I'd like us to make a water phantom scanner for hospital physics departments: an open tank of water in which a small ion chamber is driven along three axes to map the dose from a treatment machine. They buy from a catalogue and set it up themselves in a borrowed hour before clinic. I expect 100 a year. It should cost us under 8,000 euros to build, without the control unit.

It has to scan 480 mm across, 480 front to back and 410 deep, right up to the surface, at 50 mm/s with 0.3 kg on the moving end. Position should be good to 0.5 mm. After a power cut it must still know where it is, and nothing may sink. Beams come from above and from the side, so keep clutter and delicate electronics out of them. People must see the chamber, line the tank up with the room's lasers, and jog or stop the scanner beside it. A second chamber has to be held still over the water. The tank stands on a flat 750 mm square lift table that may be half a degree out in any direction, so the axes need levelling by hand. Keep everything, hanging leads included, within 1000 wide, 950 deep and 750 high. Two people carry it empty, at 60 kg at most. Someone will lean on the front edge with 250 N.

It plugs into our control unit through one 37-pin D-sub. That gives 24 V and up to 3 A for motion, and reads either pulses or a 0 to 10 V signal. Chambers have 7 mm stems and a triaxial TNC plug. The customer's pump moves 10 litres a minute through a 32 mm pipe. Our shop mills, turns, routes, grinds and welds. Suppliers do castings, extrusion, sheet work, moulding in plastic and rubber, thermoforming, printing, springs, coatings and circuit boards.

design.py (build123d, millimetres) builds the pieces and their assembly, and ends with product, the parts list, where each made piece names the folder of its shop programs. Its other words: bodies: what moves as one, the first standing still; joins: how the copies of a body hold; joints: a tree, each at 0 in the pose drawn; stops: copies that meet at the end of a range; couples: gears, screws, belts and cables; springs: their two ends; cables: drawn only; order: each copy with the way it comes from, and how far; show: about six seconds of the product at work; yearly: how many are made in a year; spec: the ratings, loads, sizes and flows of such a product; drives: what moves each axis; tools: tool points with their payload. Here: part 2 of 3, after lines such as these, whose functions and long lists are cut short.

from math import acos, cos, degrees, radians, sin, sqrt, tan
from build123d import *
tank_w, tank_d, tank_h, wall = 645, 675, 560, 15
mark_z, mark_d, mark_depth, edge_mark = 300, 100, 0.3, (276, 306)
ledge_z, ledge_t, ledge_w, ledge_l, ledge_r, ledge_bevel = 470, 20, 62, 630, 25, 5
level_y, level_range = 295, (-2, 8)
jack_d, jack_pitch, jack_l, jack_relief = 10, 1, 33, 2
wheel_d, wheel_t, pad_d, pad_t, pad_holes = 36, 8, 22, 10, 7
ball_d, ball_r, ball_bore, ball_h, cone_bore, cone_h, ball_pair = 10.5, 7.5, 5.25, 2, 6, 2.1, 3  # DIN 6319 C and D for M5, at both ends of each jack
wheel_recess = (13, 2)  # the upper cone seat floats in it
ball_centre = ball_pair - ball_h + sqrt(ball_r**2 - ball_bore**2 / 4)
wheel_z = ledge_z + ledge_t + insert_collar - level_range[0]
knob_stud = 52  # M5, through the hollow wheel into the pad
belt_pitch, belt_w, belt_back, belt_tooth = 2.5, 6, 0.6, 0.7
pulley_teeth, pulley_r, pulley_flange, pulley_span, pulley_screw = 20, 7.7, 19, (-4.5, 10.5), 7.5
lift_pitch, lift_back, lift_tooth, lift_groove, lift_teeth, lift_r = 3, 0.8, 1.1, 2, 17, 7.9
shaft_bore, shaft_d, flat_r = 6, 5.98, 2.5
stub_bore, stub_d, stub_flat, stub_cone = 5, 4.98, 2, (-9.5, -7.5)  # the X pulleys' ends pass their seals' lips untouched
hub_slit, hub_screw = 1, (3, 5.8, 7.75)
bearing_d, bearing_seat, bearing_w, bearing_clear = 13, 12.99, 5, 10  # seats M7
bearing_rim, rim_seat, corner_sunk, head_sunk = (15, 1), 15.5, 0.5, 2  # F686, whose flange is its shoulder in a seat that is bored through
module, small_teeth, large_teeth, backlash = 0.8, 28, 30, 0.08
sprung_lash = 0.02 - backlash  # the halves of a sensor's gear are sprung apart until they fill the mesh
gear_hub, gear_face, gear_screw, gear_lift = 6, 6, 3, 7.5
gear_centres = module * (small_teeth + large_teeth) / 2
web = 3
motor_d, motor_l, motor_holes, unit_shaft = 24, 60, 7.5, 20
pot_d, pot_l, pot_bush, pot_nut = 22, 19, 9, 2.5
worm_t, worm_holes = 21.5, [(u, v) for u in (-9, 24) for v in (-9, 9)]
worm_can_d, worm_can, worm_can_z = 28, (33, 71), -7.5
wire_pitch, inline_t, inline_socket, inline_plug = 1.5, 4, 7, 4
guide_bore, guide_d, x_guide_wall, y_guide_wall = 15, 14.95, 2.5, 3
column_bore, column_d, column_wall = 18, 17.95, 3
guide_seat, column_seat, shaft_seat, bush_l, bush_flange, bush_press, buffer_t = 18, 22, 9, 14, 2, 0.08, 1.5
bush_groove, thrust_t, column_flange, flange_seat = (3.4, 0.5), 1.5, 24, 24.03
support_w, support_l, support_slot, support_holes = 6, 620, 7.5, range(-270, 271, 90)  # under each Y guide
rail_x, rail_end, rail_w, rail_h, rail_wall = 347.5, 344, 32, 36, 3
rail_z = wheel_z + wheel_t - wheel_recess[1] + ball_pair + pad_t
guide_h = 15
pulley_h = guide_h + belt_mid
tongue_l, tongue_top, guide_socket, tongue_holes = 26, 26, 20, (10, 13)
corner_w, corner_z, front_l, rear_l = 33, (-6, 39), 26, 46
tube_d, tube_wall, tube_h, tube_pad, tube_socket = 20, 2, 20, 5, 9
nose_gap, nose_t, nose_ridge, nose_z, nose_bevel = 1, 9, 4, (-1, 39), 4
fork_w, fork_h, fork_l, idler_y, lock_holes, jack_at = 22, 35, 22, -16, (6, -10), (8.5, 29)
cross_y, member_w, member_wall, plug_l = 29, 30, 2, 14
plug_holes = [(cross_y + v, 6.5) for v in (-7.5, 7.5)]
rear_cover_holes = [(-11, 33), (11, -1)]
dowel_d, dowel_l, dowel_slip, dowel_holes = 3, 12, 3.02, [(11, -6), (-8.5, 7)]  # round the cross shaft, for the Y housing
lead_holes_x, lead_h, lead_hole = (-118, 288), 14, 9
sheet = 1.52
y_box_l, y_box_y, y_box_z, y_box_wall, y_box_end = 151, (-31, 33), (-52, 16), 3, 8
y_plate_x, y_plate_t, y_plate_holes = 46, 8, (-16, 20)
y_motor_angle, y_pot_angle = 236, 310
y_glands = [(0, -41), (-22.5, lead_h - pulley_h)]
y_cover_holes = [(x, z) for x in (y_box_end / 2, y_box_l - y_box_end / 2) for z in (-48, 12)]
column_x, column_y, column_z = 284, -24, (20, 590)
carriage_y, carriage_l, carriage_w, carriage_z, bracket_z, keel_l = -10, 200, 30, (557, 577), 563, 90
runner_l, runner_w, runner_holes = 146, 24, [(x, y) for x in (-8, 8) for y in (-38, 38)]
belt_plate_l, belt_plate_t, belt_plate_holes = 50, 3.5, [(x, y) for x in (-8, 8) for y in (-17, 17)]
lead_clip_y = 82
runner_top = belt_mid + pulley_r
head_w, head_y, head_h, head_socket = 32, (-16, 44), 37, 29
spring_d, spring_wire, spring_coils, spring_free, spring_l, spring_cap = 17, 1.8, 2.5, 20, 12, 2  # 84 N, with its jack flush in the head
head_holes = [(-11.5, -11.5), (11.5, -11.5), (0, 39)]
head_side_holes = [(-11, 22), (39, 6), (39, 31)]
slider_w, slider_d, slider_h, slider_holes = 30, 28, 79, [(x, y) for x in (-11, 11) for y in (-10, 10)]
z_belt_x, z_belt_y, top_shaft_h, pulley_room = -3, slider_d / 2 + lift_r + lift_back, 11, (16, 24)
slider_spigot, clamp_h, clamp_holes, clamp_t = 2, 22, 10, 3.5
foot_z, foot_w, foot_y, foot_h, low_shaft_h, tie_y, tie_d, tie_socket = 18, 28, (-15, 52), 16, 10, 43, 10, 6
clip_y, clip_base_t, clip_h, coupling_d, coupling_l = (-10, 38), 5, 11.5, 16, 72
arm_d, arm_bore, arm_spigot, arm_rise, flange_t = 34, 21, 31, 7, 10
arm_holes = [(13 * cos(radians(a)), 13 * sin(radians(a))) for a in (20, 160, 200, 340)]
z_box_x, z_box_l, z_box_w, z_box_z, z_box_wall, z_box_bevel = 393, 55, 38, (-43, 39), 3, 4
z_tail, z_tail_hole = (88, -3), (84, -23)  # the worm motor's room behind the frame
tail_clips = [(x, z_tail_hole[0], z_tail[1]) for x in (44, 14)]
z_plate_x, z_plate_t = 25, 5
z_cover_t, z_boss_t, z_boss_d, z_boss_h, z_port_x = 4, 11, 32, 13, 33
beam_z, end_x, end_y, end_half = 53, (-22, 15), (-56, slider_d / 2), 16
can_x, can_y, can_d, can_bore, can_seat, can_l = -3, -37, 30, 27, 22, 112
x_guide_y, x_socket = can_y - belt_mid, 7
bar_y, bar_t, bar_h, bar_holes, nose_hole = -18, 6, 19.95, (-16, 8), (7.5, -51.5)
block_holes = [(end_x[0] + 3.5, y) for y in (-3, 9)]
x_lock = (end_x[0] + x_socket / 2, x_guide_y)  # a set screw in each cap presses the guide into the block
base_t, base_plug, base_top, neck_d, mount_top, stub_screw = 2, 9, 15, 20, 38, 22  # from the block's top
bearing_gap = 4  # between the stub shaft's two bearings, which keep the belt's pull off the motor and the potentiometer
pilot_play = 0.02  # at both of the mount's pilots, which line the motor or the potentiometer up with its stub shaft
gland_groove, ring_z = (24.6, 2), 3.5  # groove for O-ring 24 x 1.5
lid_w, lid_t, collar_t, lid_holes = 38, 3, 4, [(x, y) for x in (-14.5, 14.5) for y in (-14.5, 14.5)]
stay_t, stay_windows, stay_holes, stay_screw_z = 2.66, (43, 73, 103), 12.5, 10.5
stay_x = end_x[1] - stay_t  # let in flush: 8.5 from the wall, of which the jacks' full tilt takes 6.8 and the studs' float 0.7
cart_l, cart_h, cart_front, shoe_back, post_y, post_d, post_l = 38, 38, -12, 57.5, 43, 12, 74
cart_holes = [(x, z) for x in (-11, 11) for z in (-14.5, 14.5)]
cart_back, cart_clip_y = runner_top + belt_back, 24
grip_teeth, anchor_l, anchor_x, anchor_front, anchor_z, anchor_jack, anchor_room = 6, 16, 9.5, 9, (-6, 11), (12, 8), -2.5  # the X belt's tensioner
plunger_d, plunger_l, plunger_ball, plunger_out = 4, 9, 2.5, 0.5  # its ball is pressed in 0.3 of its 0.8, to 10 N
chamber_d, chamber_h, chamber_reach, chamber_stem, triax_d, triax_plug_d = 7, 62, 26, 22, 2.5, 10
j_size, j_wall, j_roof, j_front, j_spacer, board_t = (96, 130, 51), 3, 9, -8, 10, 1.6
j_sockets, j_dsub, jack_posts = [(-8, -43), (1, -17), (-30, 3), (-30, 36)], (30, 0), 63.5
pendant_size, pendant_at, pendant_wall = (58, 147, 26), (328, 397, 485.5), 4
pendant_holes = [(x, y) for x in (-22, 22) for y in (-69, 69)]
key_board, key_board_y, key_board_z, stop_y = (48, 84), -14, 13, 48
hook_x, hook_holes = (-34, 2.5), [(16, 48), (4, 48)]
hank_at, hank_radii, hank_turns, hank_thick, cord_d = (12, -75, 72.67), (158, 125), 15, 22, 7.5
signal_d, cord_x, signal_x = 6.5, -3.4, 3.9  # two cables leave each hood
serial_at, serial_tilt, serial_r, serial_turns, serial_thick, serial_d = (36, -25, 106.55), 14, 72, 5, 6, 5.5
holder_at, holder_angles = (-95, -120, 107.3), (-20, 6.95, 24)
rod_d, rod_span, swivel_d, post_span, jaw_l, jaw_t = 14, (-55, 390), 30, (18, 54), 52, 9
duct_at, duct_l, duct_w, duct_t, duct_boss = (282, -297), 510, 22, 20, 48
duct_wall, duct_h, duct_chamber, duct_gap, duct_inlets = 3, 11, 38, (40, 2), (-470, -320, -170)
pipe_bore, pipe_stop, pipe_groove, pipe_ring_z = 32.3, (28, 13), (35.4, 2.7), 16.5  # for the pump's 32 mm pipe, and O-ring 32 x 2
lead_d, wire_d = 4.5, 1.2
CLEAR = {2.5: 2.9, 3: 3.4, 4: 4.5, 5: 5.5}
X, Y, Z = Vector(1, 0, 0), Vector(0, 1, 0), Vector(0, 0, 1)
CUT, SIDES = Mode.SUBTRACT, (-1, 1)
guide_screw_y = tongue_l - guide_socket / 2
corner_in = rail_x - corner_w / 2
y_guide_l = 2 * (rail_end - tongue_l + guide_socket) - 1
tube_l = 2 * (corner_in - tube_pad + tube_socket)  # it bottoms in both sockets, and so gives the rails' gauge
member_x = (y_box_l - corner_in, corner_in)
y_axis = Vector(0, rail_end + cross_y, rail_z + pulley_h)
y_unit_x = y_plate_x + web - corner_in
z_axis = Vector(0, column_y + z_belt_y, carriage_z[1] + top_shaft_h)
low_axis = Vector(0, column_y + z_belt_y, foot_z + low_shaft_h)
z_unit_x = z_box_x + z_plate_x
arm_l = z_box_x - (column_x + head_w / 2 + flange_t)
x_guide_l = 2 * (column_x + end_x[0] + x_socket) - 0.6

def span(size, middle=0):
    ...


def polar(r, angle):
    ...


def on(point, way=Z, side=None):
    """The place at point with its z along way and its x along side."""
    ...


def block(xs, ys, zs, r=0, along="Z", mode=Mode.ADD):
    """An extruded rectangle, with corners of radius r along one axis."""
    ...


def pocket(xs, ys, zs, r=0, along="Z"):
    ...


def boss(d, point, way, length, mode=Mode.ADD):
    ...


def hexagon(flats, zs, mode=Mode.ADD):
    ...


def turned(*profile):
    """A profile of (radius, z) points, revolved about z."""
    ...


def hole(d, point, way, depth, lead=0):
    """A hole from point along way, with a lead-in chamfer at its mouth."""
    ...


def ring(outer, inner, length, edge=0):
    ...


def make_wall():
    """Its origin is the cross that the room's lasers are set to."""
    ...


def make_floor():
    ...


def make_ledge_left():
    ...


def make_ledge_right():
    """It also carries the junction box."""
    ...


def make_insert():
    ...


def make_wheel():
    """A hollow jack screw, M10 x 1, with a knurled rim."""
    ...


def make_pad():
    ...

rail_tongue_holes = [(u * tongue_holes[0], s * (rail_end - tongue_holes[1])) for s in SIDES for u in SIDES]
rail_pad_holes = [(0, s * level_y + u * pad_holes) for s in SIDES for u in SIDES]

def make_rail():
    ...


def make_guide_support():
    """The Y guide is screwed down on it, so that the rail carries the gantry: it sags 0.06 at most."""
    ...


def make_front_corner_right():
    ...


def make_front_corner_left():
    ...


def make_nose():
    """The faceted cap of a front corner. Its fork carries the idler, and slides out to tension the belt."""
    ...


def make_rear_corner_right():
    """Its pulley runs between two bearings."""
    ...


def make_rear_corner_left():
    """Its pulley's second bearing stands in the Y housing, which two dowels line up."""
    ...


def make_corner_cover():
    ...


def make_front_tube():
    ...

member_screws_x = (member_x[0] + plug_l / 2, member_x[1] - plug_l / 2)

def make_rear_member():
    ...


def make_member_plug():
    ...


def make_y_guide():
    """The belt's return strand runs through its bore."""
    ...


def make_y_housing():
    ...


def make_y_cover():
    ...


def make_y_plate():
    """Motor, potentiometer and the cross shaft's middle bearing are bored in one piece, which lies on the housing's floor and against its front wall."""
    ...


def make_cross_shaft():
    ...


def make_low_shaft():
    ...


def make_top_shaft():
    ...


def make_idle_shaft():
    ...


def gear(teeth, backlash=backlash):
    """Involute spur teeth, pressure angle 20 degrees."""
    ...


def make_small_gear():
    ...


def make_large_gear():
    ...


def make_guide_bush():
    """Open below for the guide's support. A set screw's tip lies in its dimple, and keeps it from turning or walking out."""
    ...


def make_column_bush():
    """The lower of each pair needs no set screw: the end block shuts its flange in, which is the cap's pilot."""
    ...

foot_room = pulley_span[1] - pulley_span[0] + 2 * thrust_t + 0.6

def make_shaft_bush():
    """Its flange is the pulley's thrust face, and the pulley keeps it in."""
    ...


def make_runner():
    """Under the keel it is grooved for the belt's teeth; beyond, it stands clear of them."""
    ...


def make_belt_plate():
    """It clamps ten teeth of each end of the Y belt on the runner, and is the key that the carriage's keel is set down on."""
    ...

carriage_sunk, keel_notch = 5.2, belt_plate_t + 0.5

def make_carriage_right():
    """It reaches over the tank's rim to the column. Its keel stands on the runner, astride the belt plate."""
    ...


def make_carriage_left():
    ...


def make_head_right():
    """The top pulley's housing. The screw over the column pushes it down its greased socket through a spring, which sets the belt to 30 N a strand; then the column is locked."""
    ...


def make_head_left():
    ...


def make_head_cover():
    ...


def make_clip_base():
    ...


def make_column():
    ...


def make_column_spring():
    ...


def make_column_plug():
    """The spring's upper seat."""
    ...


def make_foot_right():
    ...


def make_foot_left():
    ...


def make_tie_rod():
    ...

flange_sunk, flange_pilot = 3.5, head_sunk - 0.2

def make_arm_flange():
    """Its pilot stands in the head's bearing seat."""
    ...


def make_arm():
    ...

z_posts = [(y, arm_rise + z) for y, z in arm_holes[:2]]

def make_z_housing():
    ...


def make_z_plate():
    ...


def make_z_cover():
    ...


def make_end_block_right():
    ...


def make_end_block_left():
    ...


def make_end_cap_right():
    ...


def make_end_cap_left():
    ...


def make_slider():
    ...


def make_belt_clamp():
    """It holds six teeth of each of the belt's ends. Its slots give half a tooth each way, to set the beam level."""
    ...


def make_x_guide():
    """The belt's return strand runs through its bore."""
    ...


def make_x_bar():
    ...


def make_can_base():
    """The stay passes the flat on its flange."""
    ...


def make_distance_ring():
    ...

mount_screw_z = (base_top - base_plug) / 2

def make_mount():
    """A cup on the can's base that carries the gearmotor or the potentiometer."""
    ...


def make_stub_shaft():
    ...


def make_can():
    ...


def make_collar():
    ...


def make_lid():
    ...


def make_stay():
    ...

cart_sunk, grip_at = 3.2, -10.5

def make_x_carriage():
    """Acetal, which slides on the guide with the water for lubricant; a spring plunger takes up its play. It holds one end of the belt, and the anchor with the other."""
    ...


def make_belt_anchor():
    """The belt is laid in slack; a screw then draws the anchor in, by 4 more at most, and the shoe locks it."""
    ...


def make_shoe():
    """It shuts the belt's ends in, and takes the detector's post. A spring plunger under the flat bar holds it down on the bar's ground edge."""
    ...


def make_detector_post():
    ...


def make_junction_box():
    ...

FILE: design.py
def make_pendant_back():
    with BuildPart() as part:
        block(span(pendant_size[0]), span(pendant_size[1]), (0, sheet), 6)
        for x, y in pendant_holes + hook_holes:
            hole(CLEAR[3], (x, y, 0), Z, sheet)
    return part.part


def make_hook():
    """It hangs the pendant on the rear member. Its origin lies on that member's top."""
    back = pendant_at[1] - sheet - y_axis.Y
    with BuildPart() as part:
        block(hook_x, (-member_w / 2 - 4, back), (-22, 4))
        pocket(hook_x, span(member_w + 0.1), (-22, 0))
        pocket(hook_x, (-member_w, 0), (-22, -9))
        for x, z in hook_holes:
            hole(3, (-x, back, pendant_at[2] + z - rail_z - member_w), -Y, back)
    return part.part


# ---------------------------------------------------------------- accessories


def make_suction_duct():
    """The tank is filled and emptied through it: the pump's pipe plugs into the socket, the floor closes the channel, and the water passes by low gaps in its back."""
    edge = -duct_boss / 2
    with BuildPart() as part:
        block((-duct_l, 0), (edge, edge + duct_w), (0, duct_t), 2)
        block(span(duct_boss), span(duct_boss), (0, duct_t), 8)
        fillet(part.edges().filter_by(Axis.Z).sort_by_distance((edge, edge + duct_w, 0))[0], 6)
        pocket((duct_wall - duct_l, 0), (edge + duct_wall, edge + duct_w - duct_wall), (0, duct_h), 5)
        hole(duct_chamber, (0, 0, 0), Z, duct_h)
        for x in duct_inlets:
            pocket(span(duct_gap[0], x), (edge + duct_w / 2, 0), (0, duct_gap[1]))
        hole(pipe_stop[0], (0, 0, 0), Z, duct_t)
        hole(pipe_bore, (0, 0, duct_t), -Z, duct_t - pipe_stop[1], 0.5)
        hole(pipe_groove[0], (0, 0, pipe_ring_z - pipe_groove[1] / 2), Z, pipe_groove[1])
    return part.part


def make_rim_clamp():
    """It grips the rear member, post up, so that the reference detector's rod swings over the water."""
    with BuildPart() as part:
        block((-20, 12), span(22), (0, jaw_l), 1, "Y")
        pocket((-11, 30), span(22), (jaw_t, jaw_l - jaw_t), 3.5, "Y")
        hole(6, (0, 0, 0), Z, jaw_l)
    return part.part


socket_l, socket_d, socket_deep = post_span[1] - post_span[0], 28, 22


def make_clamp_post():
    with BuildPart() as part:
        add(ring(socket_d, 6, socket_l, 0.5))
        hole(12, (0, 0, 0), Z, socket_deep, 0.5)
        hole(4, (0, 0, 10), X, socket_d / 2)
    return part.part


def make_swivel():
    r, neck = swivel_d / 2, post_span[0]
    with BuildPart() as part:
        turned((0, -16), (r - 1, -16), (r, -15), (r, neck - 1), (r - 1, neck), (5.95, neck), (5.95, neck + 19.5), (5.45, neck + 20), (0, neck + 20))
        hole(rod_d + 0.1, (-r, 0, 0), X, swivel_d)
        hole(4, (0, 0, 0), -Z, 16)
    return part.part


def make_reference_rod():
    return ring(rod_d, 10, rod_span[1] - rod_span[0])


tip_screw = 3.5


def make_reference_tip():
    """The reference chamber's stem is clamped in it, and its lead runs through the rod."""
    with BuildPart() as part:
        turned((0, -10), (11, -10), (12, -9), (12, 7), (11, 8), (7, 8), (7, 33.5), (6.5, 34), (0, 34))
        hole(rod_d + 0.1, (0, 0, -10), Z, 10, 0.5)
        hole(chamber_d + 0.1, (0, 0, 0), Z, 34)
        hole(4, (0, 0, tip_screw), X, 12)
    return part.part


def hank_point(turn, twist, thick=hank_thick):
    """A point on the coiled control cable, which lies on the floor in front and over the beam behind."""
    a, (out, up) = radians(360 * turn - 50), polar(thick, twist)
    return Vector((hank_radii[0] + 1.25 * out) * cos(a), (hank_radii[1] + 1.25 * out) * sin(a), 19 * sin(a) + 13 * cos(2 * a) + up)


def cord(points, d):
    line, count = Edge.make_spline([Vector(p) for p in points]), len(points) // 4
    path = Wire([line.trim(k / count, (k + 1) / count) for k in range(count)])
    with BuildPart() as part:
        with BuildSketch(Plane(line @ 0, z_dir=line % 0)):
            Circle(d / 2)
        sweep(path=path)
    return part.part


hank_tail = [(-148, -11, 24), (-150, -55, 32), (-183, -75, 11), (-204, -108, -30)]


def make_control_cable():
    last, first = ([(place * Pos(cord_x, 0, hood_l + z)).position - hank_at for z in (-7, -3, 1, 5, 9)] for place in control_plugs)
    turns = [hank_point(k / 10, -20 - 36 * k * (1 + 1 / hank_turns)) for k in range(10 * hank_turns - 3)]
    return cord(first + [first[-1] + (26, 6, 0)] + turns + hank_tail + last[::-1], cord_d)


def make_serial_cable():
    """It lies in a small hank on the control cable."""
    first, last = ([(place * Pos(0, 0, small_hood[2] + z)).position for z in (-7, -3, 1, 5, 9)] for place in serial_plugs)
    turns = []
    for k in range(20 * serial_turns - 3):
        out, up = polar(serial_thick, 18 * k * (1 + 1 / serial_turns))
        turns.append((*polar(serial_r + out, 18 * k - 40), up))
    return cord(first + [(8, -87, 6), (38, -75, 2)] + turns + [(-17, -69, -13), (-7, -71, -22)] + last[::-1], serial_d)


coil_foot = beam_z + end_half + base_t + can_l + lid_t
coupling_at = Vector(can_x, sum(head_y) / 2, carriage_z[1] + head_h + clip_base_t + clip_h)


def make_coiled_cable():
    """From the can's gland up to the coupling on the head."""
    top, reach = coupling_at.Z - coil_foot, coupling_at.Y - coupling_l / 2 - can_y
    coil = [(*polar(6, -60 * k), 34 + 4 * k) for k in range(85)]
    bend = [(0, reach - 12 + y, top - 12 + z) for y, z in (polar(12, a) for a in (180, 150, 120, 90))]
    return cord([(0, 0, z) for z in (0, 5, 10, 15, 20)] + coil + [(0, 2, top - 50), (0, 3, top - 24)] + bend + [(0, reach + y, top) for y in (-6, 0, 4, 8)], lead_d)


# ---------------------------------------------------------------- bought parts


def make_cap_screw(d, length):
    with BuildPart() as part:
        boss(d, (0, 0, 0), -Z, length)
        boss({2.5: 4.5, 3: 5.5, 4: 7, 5: 8.5}[d], (0, 0, 0), Z, d)
        hexagon({2.5: 2, 3: 2.5, 4: 3, 5: 4}[d], (0.45 * d, d), CUT)
    return part.part


def make_button_screw(d, length):
    with BuildPart() as part:
        turned((0, -length), (d / 2, -length), (d / 2, 0), (0.95 * d, 0), (0.95 * d, 0.08 * d), (0.86 * d, 0.22 * d), (0.39 * d, 0.55 * d), (0, 0.55 * d))
        hexagon({3: 2, 4: 2.5}[d], (0.2 * d, d), CUT)
    return part.part


def make_sunk_screw(d, length):
    with BuildPart() as part:
        turned((0, -length), (d / 2, -length), (d / 2, -0.62 * d), (1.12 * d, 0), (0, 0))
        hexagon(2, (-0.44 * d, 0), CUT)
    return part.part


def make_set_screw(d, length):
    with BuildPart() as part:
        turned((0, -length), (0.38 * d, -length), (d / 2, 0.12 * d - length), (d / 2, 0), (0, 0))
        hexagon(d / 2, (-d / 2, 0), CUT)
    return part.part


def make_knob(d, height, stud_d, stud_l):
    r = d / 2
    with BuildPart() as part:
        turned((0, 0), (0.7 * r, 0), (0.7 * r, 0.35 * height), (r, 0.45 * height), (r, 0.85 * height), (0.88 * r, height), (0, height))
        boss(stud_d, (0, 0, 0), -Z, stud_l)
    return part.part


def toothed_wheel(teeth=pulley_teeth, r=pulley_r):
    boss(2 * r, (0, 0, pulley_span[0]), Z, -2 * pulley_span[0])
    with PolarLocations(r, teeth):
        Box(2, 1.2, belt_w + 1, mode=CUT)
    for s in SIDES:
        boss(pulley_flange, (0, 0, s * (belt_w + 1) / 2), Z * s, 1)


def make_pulley(teeth=pulley_teeth, r=pulley_r, bore=shaft_bore):
    with BuildPart() as part:
        toothed_wheel(teeth, r)
        boss(14, (0, 0, -pulley_span[0]), Z, sum(pulley_span))
        hole(bore, (0, 0, pulley_span[0]), Z, pulley_span[1] - pulley_span[0])
        hole(3, (0, 0, pulley_screw), X, 7)
    return part.part


def make_clamp_pulley():
    """Its slit hub grips the plain shaft at any angle, so that the gantry can be set square."""
    hub, (x, y, z), r = (-pulley_span[0], pulley_span[1]), hub_screw, pulley_flange / 2
    with BuildPart() as part:
        toothed_wheel()
        boss(pulley_flange, (0, 0, hub[0]), Z, sum(pulley_span))
        hole(shaft_bore, (0, 0, pulley_span[0]), Z, pulley_span[1] - pulley_span[0])
        pocket(span(hub_slit), (0, r), hub)
        pocket((0, r), (-1, r), (hub[0], hub[0] + 0.5))
        pocket((x, r), (y - 2.5, r), hub)
        hole(CLEAR[2.5], (0, y, z), X, x)
        hole(2.5, (0, y, z), -X, r)
    return part.part


def make_flanged_ring():
    with BuildPart() as part:
        add(ring(bearing_d, 8.3, bearing_w, 0.3))
        add(ring(bearing_rim[0], 8.3, bearing_rim[1]))
    return part.part


def make_sensor_gear(teeth):
    return gear(teeth, sprung_lash)


def make_ball_washer():
    with BuildPart() as part:
        with Locations((0, 0, ball_centre)):
            Sphere(ball_r)
        boss(ball_d, (0, 0, 0), Z, ball_pair, Mode.INTERSECT)
        hole(ball_bore, (0, 0, 0), Z, ball_pair)
    return part.part


def make_cone_seat():
    slope, apex = tan(radians(30)), ball_centre - ball_r / cos(radians(30))
    with BuildPart() as part:
        turned((cone_bore / 2, 0), (ball_d / 2, 0), (ball_d / 2, cone_h), ((cone_h - apex) / slope, cone_h), (cone_bore / 2, apex + slope * cone_bore / 2))
    return part.part


def make_plunger():
    """Its origin is the ball's tip, as it stands in use."""
    with BuildPart() as part:
        boss(plunger_d, (0, 0, plunger_out), Z, plunger_l)
        with Locations((0, 0, plunger_ball / 2)):
            Sphere(plunger_ball / 2)
        hexagon(2, (plunger_out + plunger_l - 2, plunger_out + plunger_l), CUT)
    return part.part


def make_idler():
    with BuildPart() as part:
        toothed_wheel()
        Cylinder(4.05, 10, mode=CUT)
        Cylinder(5.05, 4.1, mode=CUT)
    return part.part


def make_idler_race():
    with BuildPart() as part:
        Cylinder(4, 10)
        Cylinder(5, 4)
        Cylinder(2.5, 10, mode=CUT)
    return part.part


def make_belt(centres, r=pulley_r, back=belt_back):
    with BuildPart() as part:
        with BuildSketch():
            SlotCenterToCenter(centres, 2 * (r + back))
            SlotCenterToCenter(centres, 2 * r, mode=CUT)
        extrude(amount=belt_w / 2, both=True)
    return part.part


motor_tags = [Vector(s * 7, 0, -motor_l - 3) for s in SIDES]
pot_tags = [Vector(6.5, v, -pot_l - 1) for v in (-4, 0, 4)]
worm_tags = [Vector(worm_can[1] + 3, s * 6, worm_can_z) for s in SIDES]


def shaft_room():
    """Where a unit's shaft turns in its case."""
    hole(shaft_bore + 0.06, (0, 0, -8), Z, 16)
    hole(8.1, (0, 0, -8.05), Z, 2.1)


def make_unit_shaft():
    with BuildPart() as part:
        turned((0, -8), (4, -8), (4, -6), (shaft_d / 2, -6), (shaft_d / 2, unit_shaft), (0, unit_shaft))
        pocket((flat_r, shaft_d), span(shaft_d), (8, unit_shaft))
    return part.part


def make_gearmotor():
    with BuildPart() as part:
        turned((0, -motor_l), (11, -motor_l), (11, -28), (motor_d / 2, -28), (motor_d / 2, 0), (pot_bush / 2, 0), (pot_bush / 2, 2), (0, 2))
        shaft_room()
        for s, tag in zip(SIDES, motor_tags):
            hole(2.5, (s * motor_holes, 0, 0), -Z, 5)
            boss(2, tag, Z, 3)
    return part.part


def make_potentiometer():
    with BuildPart() as part:
        turned((0, -pot_l), (pot_d / 2, -pot_l), (pot_d / 2, 0), (pot_bush / 2, 0), (pot_bush / 2, 7), (0, 7))
        shaft_room()
        for tag in pot_tags:
            boss(2, tag, Z, 1)
    return part.part


def make_worm_motor():
    with BuildPart() as part:
        block((-15, 31), span(32), (-worm_t, 0), 8)
        boss(14, (30, 0, worm_can_z), X, worm_can[0] - 30)
        boss(worm_can_d, (worm_can[0], 0, worm_can_z), X, worm_can[1] - worm_can[0])
        shaft_room()
        for x, y in worm_holes:
            hole(3, (x, y, 0), -Z, 6.5)
        for tag in worm_tags:
            boss(2, tag, -X, 3)
    return part.part


def make_thin_nut(d, flats, height):
    with BuildPart() as part:
        hexagon(flats, (0, height))
        hole(d, (0, 0, 0), Z, height)
    return part.part


def make_spacer(length):
    with BuildPart() as part:
        hexagon(5, (0, length))
        boss(3, (0, 0, 0), -Z, spacer_studs[length])
        hole(3, (0, 0, length), -Z, 7)
    return part.part


spacer_studs = {j_spacer: 6, z_plate_x - z_box_wall: 8, z_box_l - z_plate_x - z_plate_t: 10}


def make_o_ring(bore, cord_d):
    with BuildPart() as part:
        Torus((bore + cord_d) / 2, cord_d / 2)
    return part.part


def make_lip_seal():
    with BuildPart() as part:
        turned((8, 0), (8, 5), (3.6, 5), (shaft_d / 2, 2), (shaft_d / 2, 1.2), (3.6, 0.5), (4.6, 0.5), (4.6, 3.8), (6.8, 3.8), (6.8, 0))
    return part.part


gland_h, gland_thread = 13, 10


def make_gland():
    with BuildPart() as part:
        turned((0, -gland_thread), (4, -gland_thread), (4, 4), (5, 4), (5, gland_h - 2), (3.5, gland_h), (0, gland_h))
        hexagon(11, (0, 3))
        hexagon(11, (4, 9))
        hole(lead_d + 0.1, (0, 0, -gland_thread), Z, gland_h + gland_thread)
    return part.part


def make_grommet():
    r = lead_hole / 2
    with BuildPart() as part:
        turned((3, -1.5), (6, -1.5), (6, 0), (r, 0), (r, member_wall), (6, member_wall), (6, member_wall + 1.5), (3, member_wall + 1.5))
    return part.part


def make_clip():
    r = coupling_d / 2
    with BuildPart() as part:
        with BuildSketch(Plane.XZ):
            for grow, mode in ((0.6, Mode.ADD), (0, CUT)):
                with Locations((0, clip_h)):
                    Circle(r - 0.15 + grow, mode=mode)
                Polygon((-5 - grow, 0.6 - grow), (5 + grow, 0.6 - grow), (5 + grow, clip_h + 5), (11 + 1.4 * grow, clip_h + 10), (-11 - 1.4 * grow, clip_h + 10), (-5 - grow, clip_h + 5), align=None, mode=mode)
        extrude(amount=5, both=True)
        hole(CLEAR[3], (0, 0, 0), Z, 1)
    return part.part


clip_foot = 2


def clip_eye(d):
    return -6 - d / 2, d / 2 + 1


def make_lead_clip(d):
    y, r = clip_eye(d)
    with BuildPart() as part:
        block(span(8), (y, 4), (0, clip_foot))
        boss(2 * r, (-4, y, r), X, 8)
        hole(d, (-4, y, r), X, 8)
        hole(CLEAR[3], (0, 0, 0), Z, clip_foot)
    return part.part


def inline_tongue(pins, mode, grip=0):
    """The part of an in-line plug that enters its socket, with a rib for its key."""
    half = (pins * wire_pitch + 0.6 + grip) / 2
    block((-half, half), (-1.3, 0.8), (-inline_plug, 0), mode=mode)
    block((half - 1, half), (0.8, 1.4), (-inline_plug, 0), mode=mode)


def make_inline_socket(pins):
    with BuildPart() as part:
        block(span(pins * wire_pitch + 2), span(inline_t), (-inline_socket, 0))
        inline_tongue(pins, CUT)
    return part.part


def make_inline_plug(pins):
    with BuildPart() as part:
        block(span(pins * wire_pitch + 2), span(inline_t - 0.6), (0, inline_plug))
        inline_tongue(pins, Mode.ADD, 0.04)
    return part.part


triax_plug = (-11, 11, 23)


def make_triax_plug():
    (back, neck, mouth), r = triax_plug, triax_plug_d / 2
    with BuildPart() as part:
        turned((0, back), (r - 2, back), (r, back + 3), (r, neck), (7, neck), (7, mouth), (5.5, mouth), (5.5, neck + 4), (0, neck + 4))
    return part.part


def make_coupling():
    r, end = coupling_d / 2, coupling_l / 2
    half = [(r + 1, 7), (r, 7), (r, end - 4), (5, end), (0, end)]
    with BuildPart() as part:
        turned(*[(u, -v) for u, v in reversed(half)], *half)
        for s in SIDES:
            hole(lead_d + 0.1, (0, 0, s * end), Z * -s, 10)
    return part.part


def contacts(pins):
    """The pins of an M16 connector to IEC 61076-2-106; its key lies on +x."""
    if pins == 12:
        return [polar(4.2, 20 + 40 * k) for k in range(9)] + [polar(1.6, 60 + 120 * k) for k in range(3)]
    rim = min(pins, 7)
    return [polar(3.5, 360 * k / (rim + 1)) for k in range(1, rim + 1)] + [(0, 0)] * (pins - rim)


def make_round_socket(pins):
    with BuildPart() as part:
        turned((0, 0), (9.5, 0), (9.5, j_spacer), (8, j_spacer), (8, j_spacer + 8), (0, j_spacer + 8))
        hole(12, (0, 0, j_spacer + 8), -Z, 7)
        block((5, 7), span(2), (j_spacer, j_spacer + 8))  # key
        for x, y in contacts(pins):
            boss(1, (x, y, j_spacer), Z, 5)
    return part.part


plug_h = 34


def make_round_plug(pins):
    with BuildPart() as part:
        turned((0, -7), (6, -7), (6, 0), (9.5, 0), (9.5, 12), (8, 13), (8, 24), (4.5, 27), (4, plug_h), (0, plug_h))
        pocket((4.9, 7), span(2.2), (-7, 0))
        for x, y in contacts(pins):
            hole(1, (x, y, -7), Z, 5)
    return part.part


def d_shell(zs, width=56):
    with BuildSketch(Plane.XY.offset(zs[0])) as outline:
        Trapezoid(width, 8, 80)
        fillet(outline.vertices(), 2)
    extrude(outline.sketch, zs[1] - zs[0])


def make_control_socket():
    with BuildPart() as part:
        block(span(69.4), span(12.5), (0, j_spacer), 1)
        d_shell((j_spacer, j_spacer + 6))
        for s in SIDES:
            hole(3, (s * jack_posts / 2, 0, j_spacer), -Z, 7)  # for jack posts to IEC 60807-3
    return part.part


post_h, post_stud = 4.5, 6


def make_jack_post():
    with BuildPart() as part:
        hexagon(5, (0, post_h))
        boss(3, (0, 0, 0), -Z, post_stud)
        hole(3, (0, 0, post_h), -Z, post_h - 1)
    return part.part


hood_l, hood_t, hood_w, hood_neck = 52, 16, 70, (19, 12)


def make_control_plug():
    with BuildPart() as part:
        with BuildSketch(Plane.XZ):
            Polygon((-hood_w / 2, 0), (hood_w / 2, 0), (hood_w / 2, 26), (22, hood_l - 8), (-22, hood_l - 8), (-hood_w / 2, 26), align=None)
        extrude(amount=hood_t / 2, both=True)
        block(*map(span, hood_neck), (hood_l - 8, hood_l), 5.5)
        hole(cord_d, (cord_x, 0, hood_l), -Z, 8)
        hole(signal_d, (signal_x, 0, hood_l), -Z, 8)
        d_shell((-6, 0))
        for s in SIDES:
            boss(3, (s * jack_posts / 2, 0, -4), Z, hood_l - 12)  # locking screw
            boss(5.5, (s * jack_posts / 2, 0, hood_l - 16), Z, 5)
            for u in SIDES:
                hole(5.5, (s * 17, u * hood_t / 2, hood_l - 13), Y * -u, 1.5)  # the screws that join the hood's halves
                boss(4.5, (s * 17, u * (hood_t / 2 - 1.5), hood_l - 13), Y * u, 1.2)
            for width, zs in ((40, (6, 15)), (52, (21, 24)), (40, (30, 33))):
                pocket(span(width), span(1.2, s * hood_t / 2), zs)
    return part.part


def make_hood_sleeve():
    """Shrunk over the hood's neck and both cables."""
    with BuildPart() as part:
        block(*[span(size + 1.2) for size in hood_neck], (hood_l - 8, hood_l + 6), 6)
        pocket(*map(span, hood_neck), (hood_l - 8, hood_l), 5.5)
        pocket(span(cord_d + signal_d + 1.2), span(cord_d + 0.8), (hood_l, hood_l + 6), 4)
    return part.part


small_hood = 32, 15, 38


def make_serial_plug():
    w, t, length = small_hood
    with BuildPart() as part:
        block(span(w), span(t), (0, length))
        chamfer(part.edges().filter_by(Axis.Y).group_by(Axis.Z)[-1], 8)
        hole(serial_d, (0, 0, length), -Z, 8)
        d_shell((-6, 0), 17.5)
    return part.part


def make_jog_key():
    with BuildPart() as part:
        block(span(12), span(12), (0, 4), 0.5)
        boss(10, (0, 0, 4), Z, 10)
    return part.part


def make_stop_button():
    with BuildPart() as part:
        turned((0, -18), (7, -18), (7, -8), (8, -8), (8, 0), (10, 0), (10, 3), (6, 3), (6, 8), (12, 8), (12, 13), (9, 16), (0, 17))
    return part.part


def make_chamber():
    r = chamber_d / 2
    with BuildPart() as part:
        boss(chamber_d, (0, 0, -chamber_stem), Z, chamber_stem + chamber_reach)
        with Locations((0, 0, chamber_reach)):
            Sphere(r)
    return part.part


# ---------------------------------------------------------------- places


def front(s, x=0, y=0, z=0):
    return Vector(s * (rail_x + x), y - rail_end, rail_z + z)


def rear(s, x=0, y=0, z=0):
    return Vector(s * (rail_x + x), y + rail_end, rail_z + z)


def column(s, x=0, y=0, z=0):
    return Vector(s * (column_x + x), column_y + y, z)


def head(s, x=0, y=0, z=0):
    return column(s, x, y, carriage_z[1] + z)


def end(s, x=0, y=0, z=0):
    return column(s, x, y, beam_z + z)


def can(s, x=0, y=0, z=0):
    return end(s, can_x + x, can_y + y, end_half + z)


def y_box(x=0, y=0, z=0):
    return y_axis + (x - corner_in, y, z)


def z_box(x=0, y=0, z=0):
    return z_axis + (z_box_x + x, y, z)


def cart(x=0, y=0, z=0):
    return Vector(x, column_y + x_guide_y + y, beam_z + z)


def runner(s, y=0):
    return Vector(s * rail_x, y, rail_z + guide_h)


def meshed(centre, way, angle, teeth, own_teeth, screw_angle):
    """The place of a unit whose gear meshes with the shaft's, with its set screw near screw_angle."""
    phase, step = angle + 180 - (180 - angle * teeth) / own_teeth, 360 / own_teeth
    phase += step * round((screw_angle - phase) / step)
    return on(centre + (0, *polar(gear_centres, angle)), way, Vector(0, *polar(1, phase)))


def inline(point, way, normal):
    """The place of an in-line connector that is stuck on a wall at point; its plug comes from way."""
    return on(point + normal * inline_t / 2, way, normal.cross(way))


jacks = [Vector(s * rail_x, u * level_y, wheel_z) for s in SIDES for u in SIDES]
ball_seats = [*[Pos(p + Z * (wheel_t - wheel_recess[1])) for p in jacks], *[on(p - Z * jack_l, -Z) for p in jacks]]
y_face, z_face = y_axis + X * y_unit_x, z_axis + X * z_unit_x
y_motor, y_pot = (meshed(y_face, -X, a, small_teeth, large_teeth, a) for a in (y_motor_angle, y_pot_angle))
z_motor, z_pot = (meshed(z_face, X, a, large_teeth, small_teeth, 180) for a in (270, 90))
x_motor, x_pot = (on(can(s, z=mount_top), -Z, Y) for s in SIDES)
motor_cases, worm_case = (x_motor, on(y_motor.position, -X, Y)), on(z_motor.position, X, Y)
pot_cases = (x_pot, on(y_pot.position, -X, -Z), on(z_pot.position, X, Z))
small_gears, large_gears, sensor_gears = ([place * Pos(0, 0, gear_lift) for place in pair] for pair in ((on(y_face, -X, Y), z_motor), (on(z_face, X, Y), y_motor), (y_pot, z_pot)))
clamp_pulley, y_pulley = (on(y_axis + X * s * rail_x, X * s, Y) for s in SIDES)
x_pulleys = [on(end(s, can_x, can_y), -Z, Y) for s in SIDES]
lift_pulleys = [*[on(head(s, z_belt_x, z_belt_y, top_shaft_h), X * s, Y) for s in SIDES], *[on(column(s, z_belt_x, z_belt_y, low_axis.Z), X * s, Z) for s in SIDES]]
bearings = [
    *[on(can(s, z=z), -Z) for z in (base_top, base_top - bearing_w - bearing_gap) for s in SIDES],
    on(rear(-1, corner_sunk - corner_w / 2, cross_y, pulley_h), -X),
    on(y_box(y_plate_x + y_plate_t - 0.5), -X),
]
flanged_bearings = [
    *[on(head(s, u * (head_w / 2 - head_sunk), z_belt_y, top_shaft_h), X * -s * u) for s in SIDES for u in SIDES],
    *[on(rear(1, u * (corner_w / 2 - corner_sunk), cross_y, pulley_h), X * -u) for u in SIDES],
    on(z_face + X * (z_plate_t + bearing_rim[1]), -X),
]
y_floor, z_floor = y_box_z[0] + y_box_wall, z_box_z[0] + z_box_wall
under_lids = [inline(can(s, -8, (inline_socket - inline_plug) / 2, can_l + 2 * base_t - base_plug), Y, -Z) for s in SIDES]
motor_links = [under_lids[0], inline(y_box(105, 13, y_floor), X, Z), inline(z_box(38, 44, z_floor), -Y, Z), inline(y_box(102, 2, y_floor), -X, Z)]
sensor_links = [under_lids[1], inline(y_box(105, 24, y_floor), X, Z), inline(z_box(48, 44, z_floor), -Y, Z)]
bush_keys = [
    *[Pos(runner(s, carriage_y + u * (runner_l - bush_l) / 2) + Z * (guide_seat / 2 - bush_groove[1])) for s in SIDES for u in SIDES],
    *[on(end(s, z=end_half + slider_h - bush_l / 2) + X * (column_seat / 2 - bush_groove[1]), X) for s in SIDES],
]

lead_clips = [*[Pos(s * rail_x, carriage_y + lead_clip_y, carriage_z[1]) for s in SIDES], Pos(z_box(*tail_clips[0]))]
cart_clip, plug_clip = Pos(cart(0, cart_clip_y, cart_h / 2)), on(z_box(*tail_clips[1]), Z, -X)
triax_place = on((plug_clip * Pos(0, *clip_eye(triax_plug_d))).position, X, Y)
junction = Pos((tank_w + j_size[0]) / 2, j_front + j_size[1] / 2, ledge_z - j_size[2])
sockets = [junction * on((x, y, j_spacer), -Z, X) for x, y in j_sockets]
pendant = on(pendant_at, Y, -X)
key_face = pendant * Pos(0, key_board_y, key_board_z)
glands = [
    *[Pos(can(s, z=base_t + can_l + lid_t)) for s in SIDES],
    on(y_box(0, *y_glands[0]), -X, Y),
    on(y_box(y_box_l, *y_glands[1]), X, Z),
    on(z_box(z_box_l + z_boss_t, 0, z_boss_h), X, Z),
    pendant * on((0, -pendant_size[1] / 2, 7.5), -Y, X),
]
head_covers = [(-1, -1), (-1, 1), (1, -1)]
holder = Pos(holder_at) * Rot(0, 0, holder_angles[0]) * Rot(0, holder_angles[1], 0) * Rot(holder_angles[2] - 90, 0, 0)
clamp_place = holder * Pos(0, 0, post_span[1]) * Rot(0, 0, 35)
control_plugs = [on((-194, -268, wall + hood_t / 2), Y, X), on((-22, -252, wall + hood_w / 2), Vector(*polar(1, 12)), Z)]
serial = Pos(serial_at) * Rot(serial_tilt, 0, 0)
serial_plugs = [on((-66, -88, 8), X, Z), on((54, -72, -26), -X, Z)]
y_belt_l, z_belt_l, x_belt_l = 2 * rail_end + cross_y - idler_y, z_axis.Z - low_axis.Z, 2 * (column_x + can_x)

# Screws of A4 stainless steel: standard, thread, length. Set screws in metal go in with a medium thread locker
screws = {
    "Rail screw": ("ISO10642", 3, 10), "Pad screw": ("ISO10642", 3, 8), "Lock screw": ("ISO4762", 4, 12), "Nose jack": ("ISO4026", 3, 8),
    "Corner cover screw": ("ISO7380", 3, 6), "Plug screw": ("ISO4762", 4, 20), "Member screw": ("ISO7380", 4, 10), "Housing screw": ("ISO4762", 4, 40),
    "Plate screw": ("ISO10642", 3, 10), "Y cover screw": ("ISO7380", 3, 6), "Motor screw": ("ISO4762", 2.5, 6), "Pulley screw": ("ISO4026", 3, 4),
    "Gear screw": ("ISO4026", 3, 5), "Runner screw": ("ISO4762", 4, 30), "Head screw": ("ISO10642", 3, 20), "Column screw": ("ISO4026", 5, 6),
    "Column jack": ("ISO4026", 5, 10), "Head cover screw": ("ISO4762", 3, 6), "Clip screw": ("ISO7380", 3, 10), "Tie screw": ("ISO4762", 5, 25),
    "Flange screw": ("ISO4762", 3, 12), "Arm screw": ("ISO4762", 3, 12), "Z housing screw": ("ISO7380", 3, 8), "Worm motor screw": ("ISO7380", 3, 10),
    "Boss screw": ("ISO7380", 3, 16), "Tail screw": ("ISO7380", 3, 10), "Bar screw": ("ISO10642", 3, 30), "Slider screw": ("ISO10642", 3, 40),
    "End cap screw": ("ISO10642", 3, 20), "Clamp screw": ("ISO4762", 3, 8), "Base screw": ("ISO4026", 3, 4), "Mount screw": ("ISO4026", 2.5, 3),
    "Stub screw": ("ISO4026", 3, 4), "Stay screw": ("ISO10642", 3, 8), "Lid screw": ("ISO7380", 3, 6), "Shoe screw": ("ISO4762", 3, 35),
    "Hanger screw": ("ISO4762", 4, 30), "Panel screw": ("ISO7380", 3, 6), "Board screw": ("ISO7380", 3, 6), "Back screw": ("ISO7380", 3, 6),
    "Hook screw": ("ISO7380", 3, 8), "Guide screw": ("ISO4026", 3, 4), "Bush screw": ("ISO4026", 3, 4), "Lead clip screw": ("ISO7380", 3, 8),
    "Post stud": ("ISO4026", 6, 20), "Support screw": ("ISO10642", 3, 12), "Belt plate screw": ("ISO10642", 3, 10), "Hub screw": ("ISO4762", 2.5, 8), "X guide screw": ("ISO4026", 3, 8),
    "Anchor screw": ("ISO4762", 3, 25), "Triax clip screw": ("ISO7380", 3, 6), "Block screw": ("ISO4762", 3, 25),
}
screw_kinds = {"ISO4762": make_cap_screw, "ISO7380": make_button_screw, "ISO10642": make_sunk_screw, "ISO4026": make_set_screw}


def copies(piece, places):
    return [place * piece for place in places]


def screwed(name, places):
    standard, d, length = screws[name]
    return copies(screw_kinds[standard](d, length), places)


def bearing_on(name, places):
    """Set screws, placed by their tips."""
    return screwed(name, [place * Pos(0, 0, screws[name][2]) for place in places])


if __name__ == "__main__":
    assembly = Compound(children=[
        Location((0, 0, wall), (0, 180, 0)) * make_floor(),  # Floor-1
        *copies(make_wall(), [on(way * (size / 2 - wall) + Z * mark_z, way, Z.cross(way)) for way, size in ((-Y, tank_d), (-X, tank_w), (X, tank_w), (Y, tank_d))]),  # Wall
        Location((-tank_w / 2, 0, ledge_z), (0, 0, 180)) * make_ledge_left(),  # Left ledge-1
        Location((tank_w / 2, 0, ledge_z)) * make_ledge_right(),  # Right ledge-1
        *copies(make_insert(), [Pos(p.X, p.Y, ledge_z + ledge_t) for p in jacks]),  # Insert
        *copies(make_wheel(), map(Pos, jacks)),  # Levelling wheel
        *copies(make_cone_seat(), ball_seats),  # Cone seat
        *copies(make_ball_washer(), ball_seats),  # Ball washer
        *copies(make_knob(26, 17, 5, knob_stud), [on(p - Z * (jack_l + ball_pair), -Z) for p in jacks]),  # Lock knob
        *copies(make_pad(), [Pos(p.X, p.Y, rail_z - pad_t) for p in jacks]),  # Pad

        *copies(make_rail(), [Pos(s * rail_x, 0, rail_z) for s in SIDES]),  # Side rail
        *screwed("Rail screw", [on((s * rail_x + x, y, rail_z), -Z) for s in SIDES for x, y in rail_tongue_holes]),  # Rail screw
        *screwed("Pad screw", [Pos(s * rail_x + x, y, rail_z + rail_wall) for s in SIDES for x, y in rail_pad_holes]),  # Pad screw
        Location(front(-1)) * make_front_corner_left(),  # Left front corner-1
        Location(front(1)) * make_front_corner_right(),  # Right front corner-1
        Location(rear(-1)) * make_rear_corner_left(),  # Left rear corner-1
        Location(rear(1)) * make_rear_corner_right(),  # Right rear corner-1
        *copies(make_nose(), [Pos(front(s, 0, -front_l - nose_gap)) for s in SIDES]),  # Nose
        *copies(make_idler(), [on(front(s, 0, idler_y, pulley_h), X) for s in SIDES]),  # Idler
        *copies(make_idler_race(), [on(front(s, 0, idler_y, pulley_h), X) for s in SIDES]),  # Idler race
        *copies(ring(5, 0, 20, 0.5), [on(front(s, -10, idler_y, pulley_h), X * s) for s in SIDES]),  # Idler pin
        *screwed("Lock screw", [on(front(s, u * lock_holes[0], lock_holes[1], corner_z[0]), -Z) for s in SIDES for u in SIDES]),  # Lock screw
        *bearing_on("Nose jack", [on(front(s, jack_at[0], fork_l - front_l - nose_gap, jack_at[1]), Y) for s in SIDES]),  # Nose jack
        *copies(make_corner_cover(), [on(rear(s, 0, rear_l + sheet * (s > 0)), Y * -s, X * s) for s in SIDES]),  # Corner cover
        *screwed("Corner cover screw", [on(rear(s, x, rear_l + sheet, z), Y) for s in SIDES for x, z in rear_cover_holes]),  # Corner cover screw
        on((-tube_l / 2, -rail_end - front_l / 2, rail_z + tube_h), X) * make_front_tube(),  # Front tube-1
        Location((0, y_axis.Y, rail_z + member_w / 2)) * make_rear_member(),  # Rear member-1
        *copies(make_member_plug(), [Pos(x - plug_l / 2, y_axis.Y, rail_z) for x in member_screws_x]),  # Member plug
        *screwed("Plug screw", [on((x - s * plug_l, rail_end + y, rail_z + z), X * -s) for s, x in zip(SIDES, member_x) for y, z in plug_holes]),  # Plug screw
        *screwed("Member screw", [on((x, y_axis.Y, rail_z), -Z) for x in member_screws_x]),  # Member screw
        *copies(make_grommet(), [on((x, y_axis.Y - member_w / 2, rail_z + lead_h), Y) for x in lead_holes_x]),  # Grommet
        *copies(make_y_guide(), [on(runner(s, -y_guide_l / 2), Y, -Z) for s in SIDES]),  # Y guide
        *copies(make_guide_support(), [Pos(s * rail_x, 0, rail_z + rail_wall) for s in SIDES]),  # Guide support
        *screwed("Support screw", [on((s * rail_x, y, rail_z), -Z) for s in SIDES for y in support_holes]),  # Support screw
        *bearing_on("Guide screw", [Pos(runner(s, u * (rail_end - guide_screw_y)) + Z * guide_d / 2) for s in SIDES for u in SIDES]),  # Guide screw
        *copies(make_belt(y_belt_l), [on(rear(s, 0, cross_y - y_belt_l / 2, pulley_h), X, Y) for s in SIDES]),  # Y belt

        Location(y_box()) * make_y_housing(),  # Y housing-1
        *copies(ring(dowel_d, 0, dowel_l, 0.4), [on(y_box(-dowel_l / 2, y, z), X) for y, z in dowel_holes]),  # Housing dowel
        *screwed("Housing screw", [on(rear(-1, corner_w / 2, y, z), -X) for y, z in plug_holes]),  # Housing screw
        on(y_box(0, y_box_y[1] + sheet), -Y, X) * make_y_cover(),  # Y cover-1
        *screwed("Y cover screw", [on(y_box(x, y_box_y[1] + sheet, z), Y) for x, z in y_cover_holes]),  # Y cover screw
        Location(y_box(y_plate_x)) * make_y_plate(),  # Y plate-1
        on(y_box(y_plate_x, *y_glands[0]), X) * ring(7, 5, y_plate_t),  # Cable sleeve-1
        *screwed("Plate screw", [on(y_box(y_plate_x + y_plate_t / 2, y, y_box_z[0]), -Z) for y in y_plate_holes]),  # Plate screw
        on(y_axis, X, Y) * make_cross_shaft(),  # Cross shaft-1

        *copies(make_gearmotor(), motor_cases),  # Gearmotor
        *copies(make_unit_shaft(), (x_motor, y_motor)),  # Gearmotor shaft
        *screwed("Motor screw", [place * Pos(s * motor_holes, 0, web) for place in motor_cases for s in SIDES]),  # Motor screw
        worm_case * make_worm_motor(),  # Worm gearmotor-1
        z_motor * make_unit_shaft(),  # Worm gearmotor shaft-1
        *screwed("Worm motor screw", [on(z_motor.position + (z_plate_t, y, z), X) for y, z in worm_holes]),  # Worm motor screw
        *copies(make_potentiometer(), pot_cases),  # Potentiometer
        *copies(make_unit_shaft(), (x_pot, y_pot, z_pot)),  # Potentiometer shaft
        *copies(make_thin_nut(pot_bush, 11, pot_nut), [place * Pos(0, 0, web) for place in (x_pot, y_pot, z_pot)]),  # Bush nut
        *copies(make_small_gear(), small_gears),  # Small gear
        *copies(make_large_gear(), large_gears),  # Large gear
        sensor_gears[0] * make_sensor_gear(large_teeth),  # Y sensor gear-1
        sensor_gears[1] * make_sensor_gear(small_teeth),  # Z sensor gear-1
        *bearing_on("Gear screw", [place * on((flat_r, 0, gear_screw), X) for place in small_gears + large_gears + sensor_gears]),  # Gear screw
        y_pulley * make_pulley(),  # Pulley-1
        clamp_pulley * make_clamp_pulley(),  # Clamp pulley-1
        *screwed("Hub screw", [clamp_pulley * on(hub_screw, X)]),  # Hub screw
        *copies(make_pulley(bore=stub_bore), x_pulleys),  # X pulley
        *copies(make_pulley(lift_teeth, lift_r), lift_pulleys),  # Lift pulley
        *bearing_on("Pulley screw", [place * on((r, 0, pulley_screw), X) for places, r in ((lift_pulleys + [y_pulley], flat_r), (x_pulleys, stub_flat)) for place in places]),  # Pulley screw
        *copies(ring(bearing_d, 8.3, bearing_w, 0.3), bearings),  # Bearing outer ring
        *copies(ring(8.2, shaft_bore, bearing_w), bearings),  # Bearing inner ring
        *copies(make_flanged_ring(), flanged_bearings),  # Flanged outer ring
        *copies(ring(8.2, shaft_bore, bearing_w), flanged_bearings),  # Flanged inner ring
        *copies(make_inline_socket(2), motor_links),  # Motor socket
        *copies(make_inline_plug(2), motor_links),  # Motor plug
        *copies(make_inline_socket(3), sensor_links),  # Sensor socket
        *copies(make_inline_plug(3), sensor_links),  # Sensor plug

        *copies(make_runner(), [Pos(runner(s, carriage_y)) for s in SIDES]),  # Runner
        *copies(make_guide_bush(), [on(runner(s, carriage_y + u * runner_l / 2), Y * u, -Z) for s in SIDES for u in SIDES]),  # Guide bush
        *copies(make_belt_plate(), [Pos(runner(s, carriage_y) + Z * runner_top) for s in SIDES]),  # Belt plate
        *screwed("Belt plate screw", [Pos(runner(s, carriage_y + y) + (x, 0, runner_top + belt_plate_t)) for s in SIDES for x, y in belt_plate_holes]),  # Belt plate screw
        *bearing_on("Bush screw", bush_keys),  # Bush screw
        *copies(ring(21, guide_bore - 0.5, buffer_t), [*[on(runner(s, u * (rail_end - tongue_l)), Y * -u) for s in SIDES for u in SIDES], *[on(end(s, end_x[0], x_guide_y), X * -s) for s in SIDES]]),  # Guide buffer
        Location((-rail_x, carriage_y, carriage_z[1])) * make_carriage_left(),  # Left carriage-1
        Location((rail_x, carriage_y, carriage_z[1])) * make_carriage_right(),  # Right carriage-1
        *screwed("Runner screw", [Pos(s * rail_x + x, carriage_y + y, carriage_z[1] - carriage_sunk) for s in SIDES for x, y in runner_holes]),  # Runner screw
        Location(head(-1)) * make_head_left(),  # Left head-1
        Location(head(1)) * make_head_right(),  # Right head-1
        *screwed("Head screw", [on(column(s, x, y, bracket_z), -Z) for s in SIDES for x, y in head_holes]),  # Head screw
        *copies(make_head_cover(), [on(head(s, u * (head_w + sheet) / 2) - X * sheet / 2, X, Y) for s, u in head_covers]),  # Head cover
        *screwed("Head cover screw", [on(head(s, u * (head_w / 2 + sheet), y, z), X * s * u) for s, u in head_covers for y, z in head_side_holes]),  # Head cover screw
        *copies(make_column(), [Pos(column(s, z=column_z[0])) for s in SIDES]),  # Column
        *copies(make_column_spring(), [Pos(column(s, z=column_z[1])) for s in SIDES]),  # Column spring
        *copies(make_column_plug(), [Pos(column(s, z=column_z[1] + spring_l)) for s in SIDES]),  # Column plug
        *bearing_on("Column jack", [Pos(column(s, z=column_z[1] + spring_l + spring_cap)) for s in SIDES]),  # Column jack
        *bearing_on("Column screw", [on(column(s, 0, -column_d / 2, z), -Y) for z in (low_axis.Z, (bracket_z + carriage_z[1]) / 2) for s in SIDES]),  # Column screw
        *copies(ring(24, column_bore - 0.5, buffer_t), [Pos(column(s, z=z)) for z in (foot_z + foot_h, bracket_z - buffer_t) for s in SIDES]),  # Column buffer
        Location(column(-1, z=foot_z)) * make_foot_left(),  # Left foot-1
        Location(column(1, z=foot_z)) * make_foot_right(),  # Right foot-1
        on((0, column_y + tie_y, foot_z + foot_h / 2), X) * make_tie_rod(),  # Tie rod-1
        *screwed("Tie screw", [on(column(s, foot_w / 2 - tie_socket, tie_y, foot_z + foot_h / 2), X * s) for s in SIDES]),  # Tie screw
        *copies(make_shaft_bush(), [on(low_axis + X * (s * column_x + u * foot_room / 2), X * -u) for s in SIDES for u in SIDES]),  # Shaft bush
        on(low_axis, X, Z) * make_low_shaft(),  # Low shaft-1
        on(z_axis + X * column_x, X, Y) * make_top_shaft(),  # Top shaft-1
        on(z_axis - X * column_x, -X, Y) * make_idle_shaft(),  # Idle shaft-1
        *copies(make_belt(z_belt_l, lift_r, lift_back), [on(column(s, z_belt_x, z_belt_y, low_axis.Z + z_belt_l / 2), X, Z) for s in SIDES]),  # Z belt
        *copies(make_clip_base(), [Pos(head(s, can_x, 0, head_h)) for s in SIDES]),  # Clip base
        *copies(make_clip(), [Pos(head(s, can_x, y, head_h + clip_base_t)) for s in SIDES for y in clip_y]),  # Spring clip
        *screwed("Clip screw", [Pos(head(s, can_x, y, head_h + clip_base_t + 0.6)) for s in SIDES for y in clip_y]),  # Clip screw
        *copies(make_coupling(), [on(column(s, *coupling_at), Y) for s in SIDES]),  # Cable coupling
        *copies(make_coiled_cable(), glands[:2]),  # Coiled cable
        *copies(make_lead_clip(lead_d), lead_clips),  # Lead clip
        *screwed("Lead clip screw", [place * Pos(0, 0, clip_foot) for place in lead_clips + [plug_clip]]),  # Lead clip screw
        plug_clip * make_lead_clip(triax_plug_d),  # Plug clip-1
        triax_place * make_triax_plug(),  # Triax plug-1

        Location(head(1, head_w / 2)) * make_arm_flange(),  # Arm flange-1
        *screwed("Flange screw", [on(head(1, head_w / 2 + flange_t - flange_sunk, y, z), X) for y, z in head_side_holes]),  # Flange screw
        on(z_box(-arm_l, 0, arm_rise), X, Y) * make_arm(),  # Arm-1
        *screwed("Arm screw", [on(z_box(flange_sunk - flange_t - arm_l, y, arm_rise + z), -X) for y, z in arm_holes]),  # Arm screw
        Location(z_box()) * make_z_housing(),  # Z housing-1
        *screwed("Z housing screw", [on(z_box(z_box_wall, y, arm_rise + z), X) for y, z in arm_holes[2:]]),  # Z housing screw
        *copies(make_spacer(z_plate_x - z_box_wall), [on(z_box(z_box_wall, y, z), X, Z) for y, z in z_posts]),  # Plate spacer
        Location(z_box(z_plate_x)) * make_z_plate(),  # Z plate-1
        *copies(make_spacer(z_box_l - z_plate_x - z_plate_t), [on(z_box(z_plate_x + z_plate_t, y, z), X, Z) for y, z in z_posts]),  # Cover spacer
        Location(z_box(z_box_l)) * make_z_cover(),  # Z cover-1
        *screwed("Boss screw", [on(z_box(z_box_l + z_boss_t, y, z), X) for y, z in z_posts]),  # Boss screw
        *screwed("Tail screw", [on(z_box(z_box_l + z_cover_t, *z_tail_hole), X)]),  # Tail screw

        Location(end(-1)) * make_end_block_left(),  # Left end block-1
        Location(end(1)) * make_end_block_right(),  # Right end block-1
        Location(end(-1)) * make_end_cap_left(),  # Left end cap-1
        Location(end(1)) * make_end_cap_right(),  # Right end cap-1
        on(cart(-x_guide_l / 2), X) * make_x_guide(),  # X guide-1
        *bearing_on("X guide screw", [on(end(s, *x_lock, -guide_d / 2), -Z) for s in SIDES]),  # X guide screw
        Location((0, column_y + bar_y, beam_z)) * make_x_bar(),  # X bar-1
        *screwed("Bar screw", [on(end(s, x, bar_y, -end_half), -Z) for s in SIDES for x in bar_holes]),  # Bar screw
        *screwed("End cap screw", [on(end(s, *nose_hole, -end_half), -Z) for s in SIDES]),  # End cap screw
        *screwed("Block screw", [Pos(end(s, x, y, end_half)) for s in SIDES for x, y in block_holes]),  # Block screw
        *copies(make_slider(), [Pos(end(s, z=end_half)) for s in SIDES]),  # Slider
        *screwed("Slider screw", [on(end(s, x, y, -end_half), -Z) for s in SIDES for x, y in slider_holes]),  # Slider screw
        *copies(make_column_bush(), [Pos(end(s, z=z)) for z in (0, end_half + slider_h) for s in SIDES]),  # Column bush
        *copies(make_belt_clamp(), [on(end(s, 0, slider_d / 2, end_half + clamp_h), Y, X) for s in SIDES]),  # Belt clamp
        *screwed("Clamp screw", [on(end(s, u * clamp_holes, slider_d / 2 + clamp_t, end_half + clamp_h), Y) for s in SIDES for u in SIDES]),  # Clamp screw
        *copies(make_can_base(), [on(can(s), Z, X * s) for s in SIDES]),  # Can base
        *bearing_on("Base screw", [on(can(s, can_seat / 2 - 0.025, 0, -3), X * s) for s in SIDES]),  # Base screw
        *copies(make_lip_seal(), [Pos(can(s, z=-5.5)) for s in SIDES]),  # Lip seal
        *copies(make_distance_ring(), [on(can(s, z=base_top - bearing_w), -Z) for s in SIDES]),  # Distance ring
        *copies(make_stub_shaft(), [on(can(s), Z, Y) for s in SIDES]),  # Stub shaft
        *bearing_on("Stub screw", [on(can(s, 0, flat_r, stub_screw), Y) for s in SIDES]),  # Stub screw
        *copies(make_mount(), [on(can(s, z=base_plug), Z, Y) for s in SIDES]),  # Mount
        *bearing_on("Mount screw", [on(can(s, 0, (neck_d - pilot_play) / 2, base_plug + mount_screw_z), Y) for s in SIDES]),  # Mount screw
        *copies(make_o_ring(24, 1.5), [Pos(can(s, z=base_t + z)) for z in (ring_z, can_l - ring_z) for s in SIDES]),  # O-ring
        *copies(make_can(), [Pos(can(s, z=base_t)) for s in SIDES]),  # Can
        *copies(make_collar(), [Pos(can(s, z=base_t + can_l)) for s in SIDES]),  # Collar
        *copies(make_stay(), [on(end(s, stay_x, can_y), X * s, Y * s) for s in SIDES]),  # Stay
        *screwed("Stay screw", [on(end(s, end_x[1], can_y + u * stay_holes, stay_screw_z), X * s) for s in SIDES for u in SIDES]),  # Stay screw
        *copies(make_lid(), [Pos(can(s, z=base_t + can_l)) for s in SIDES]),  # Lid
        *screwed("Lid screw", [place * Pos(x, y) for place in glands[:2] for x, y in lid_holes]),  # Lid screw
        *copies(make_gland(), glands),  # Gland
        Location((0, column_y + can_y, beam_z)) * make_belt(x_belt_l),  # X belt-1

        Location(cart()) * make_x_carriage(),  # X carriage-1
        Location(cart(anchor_x)) * make_belt_anchor(),  # Belt anchor-1
        *screwed("Anchor screw", [on(cart(cart_sunk - cart_l / 2, *anchor_jack), -X)]),  # Anchor screw
        Location(cart()) * make_shoe(),  # Shoe-1
        *copies(make_plunger(), [Pos(cart(z=guide_d / 2)), on(cart(0, bar_y - x_guide_y, -bar_h / 2), -Z)]),  # Spring plunger
        cart_clip * make_lead_clip(triax_d),  # Triax clip-1
        *screwed("Triax clip screw", [cart_clip * Pos(0, 0, clip_foot)]),  # Triax clip screw
        *screwed("Shoe screw", [on(cart(x, cart_front + cart_sunk, z), -Y) for x, z in cart_holes]),  # Shoe screw
        Location(cart(0, post_y)) * make_detector_post(),  # Detector post-1
        on(cart(0, post_y, chamber_h), Y) * make_chamber(),  # Ion chamber-1
        *copies(make_knob(12, 7, 4, 12), [place * Pos(0, 0, 12) for place in (on(cart(0, post_y + post_d / 2, cart_h / 4), Y), Pos(cart(0, post_y, chamber_h + chamber_d / 2)), holder * on((0, 0, -rod_d / 2), -Z), holder * on((5.95, 0, post_span[0] + 10), X))]),  # Thumb screw

        junction * make_junction_box(),  # Junction box-1
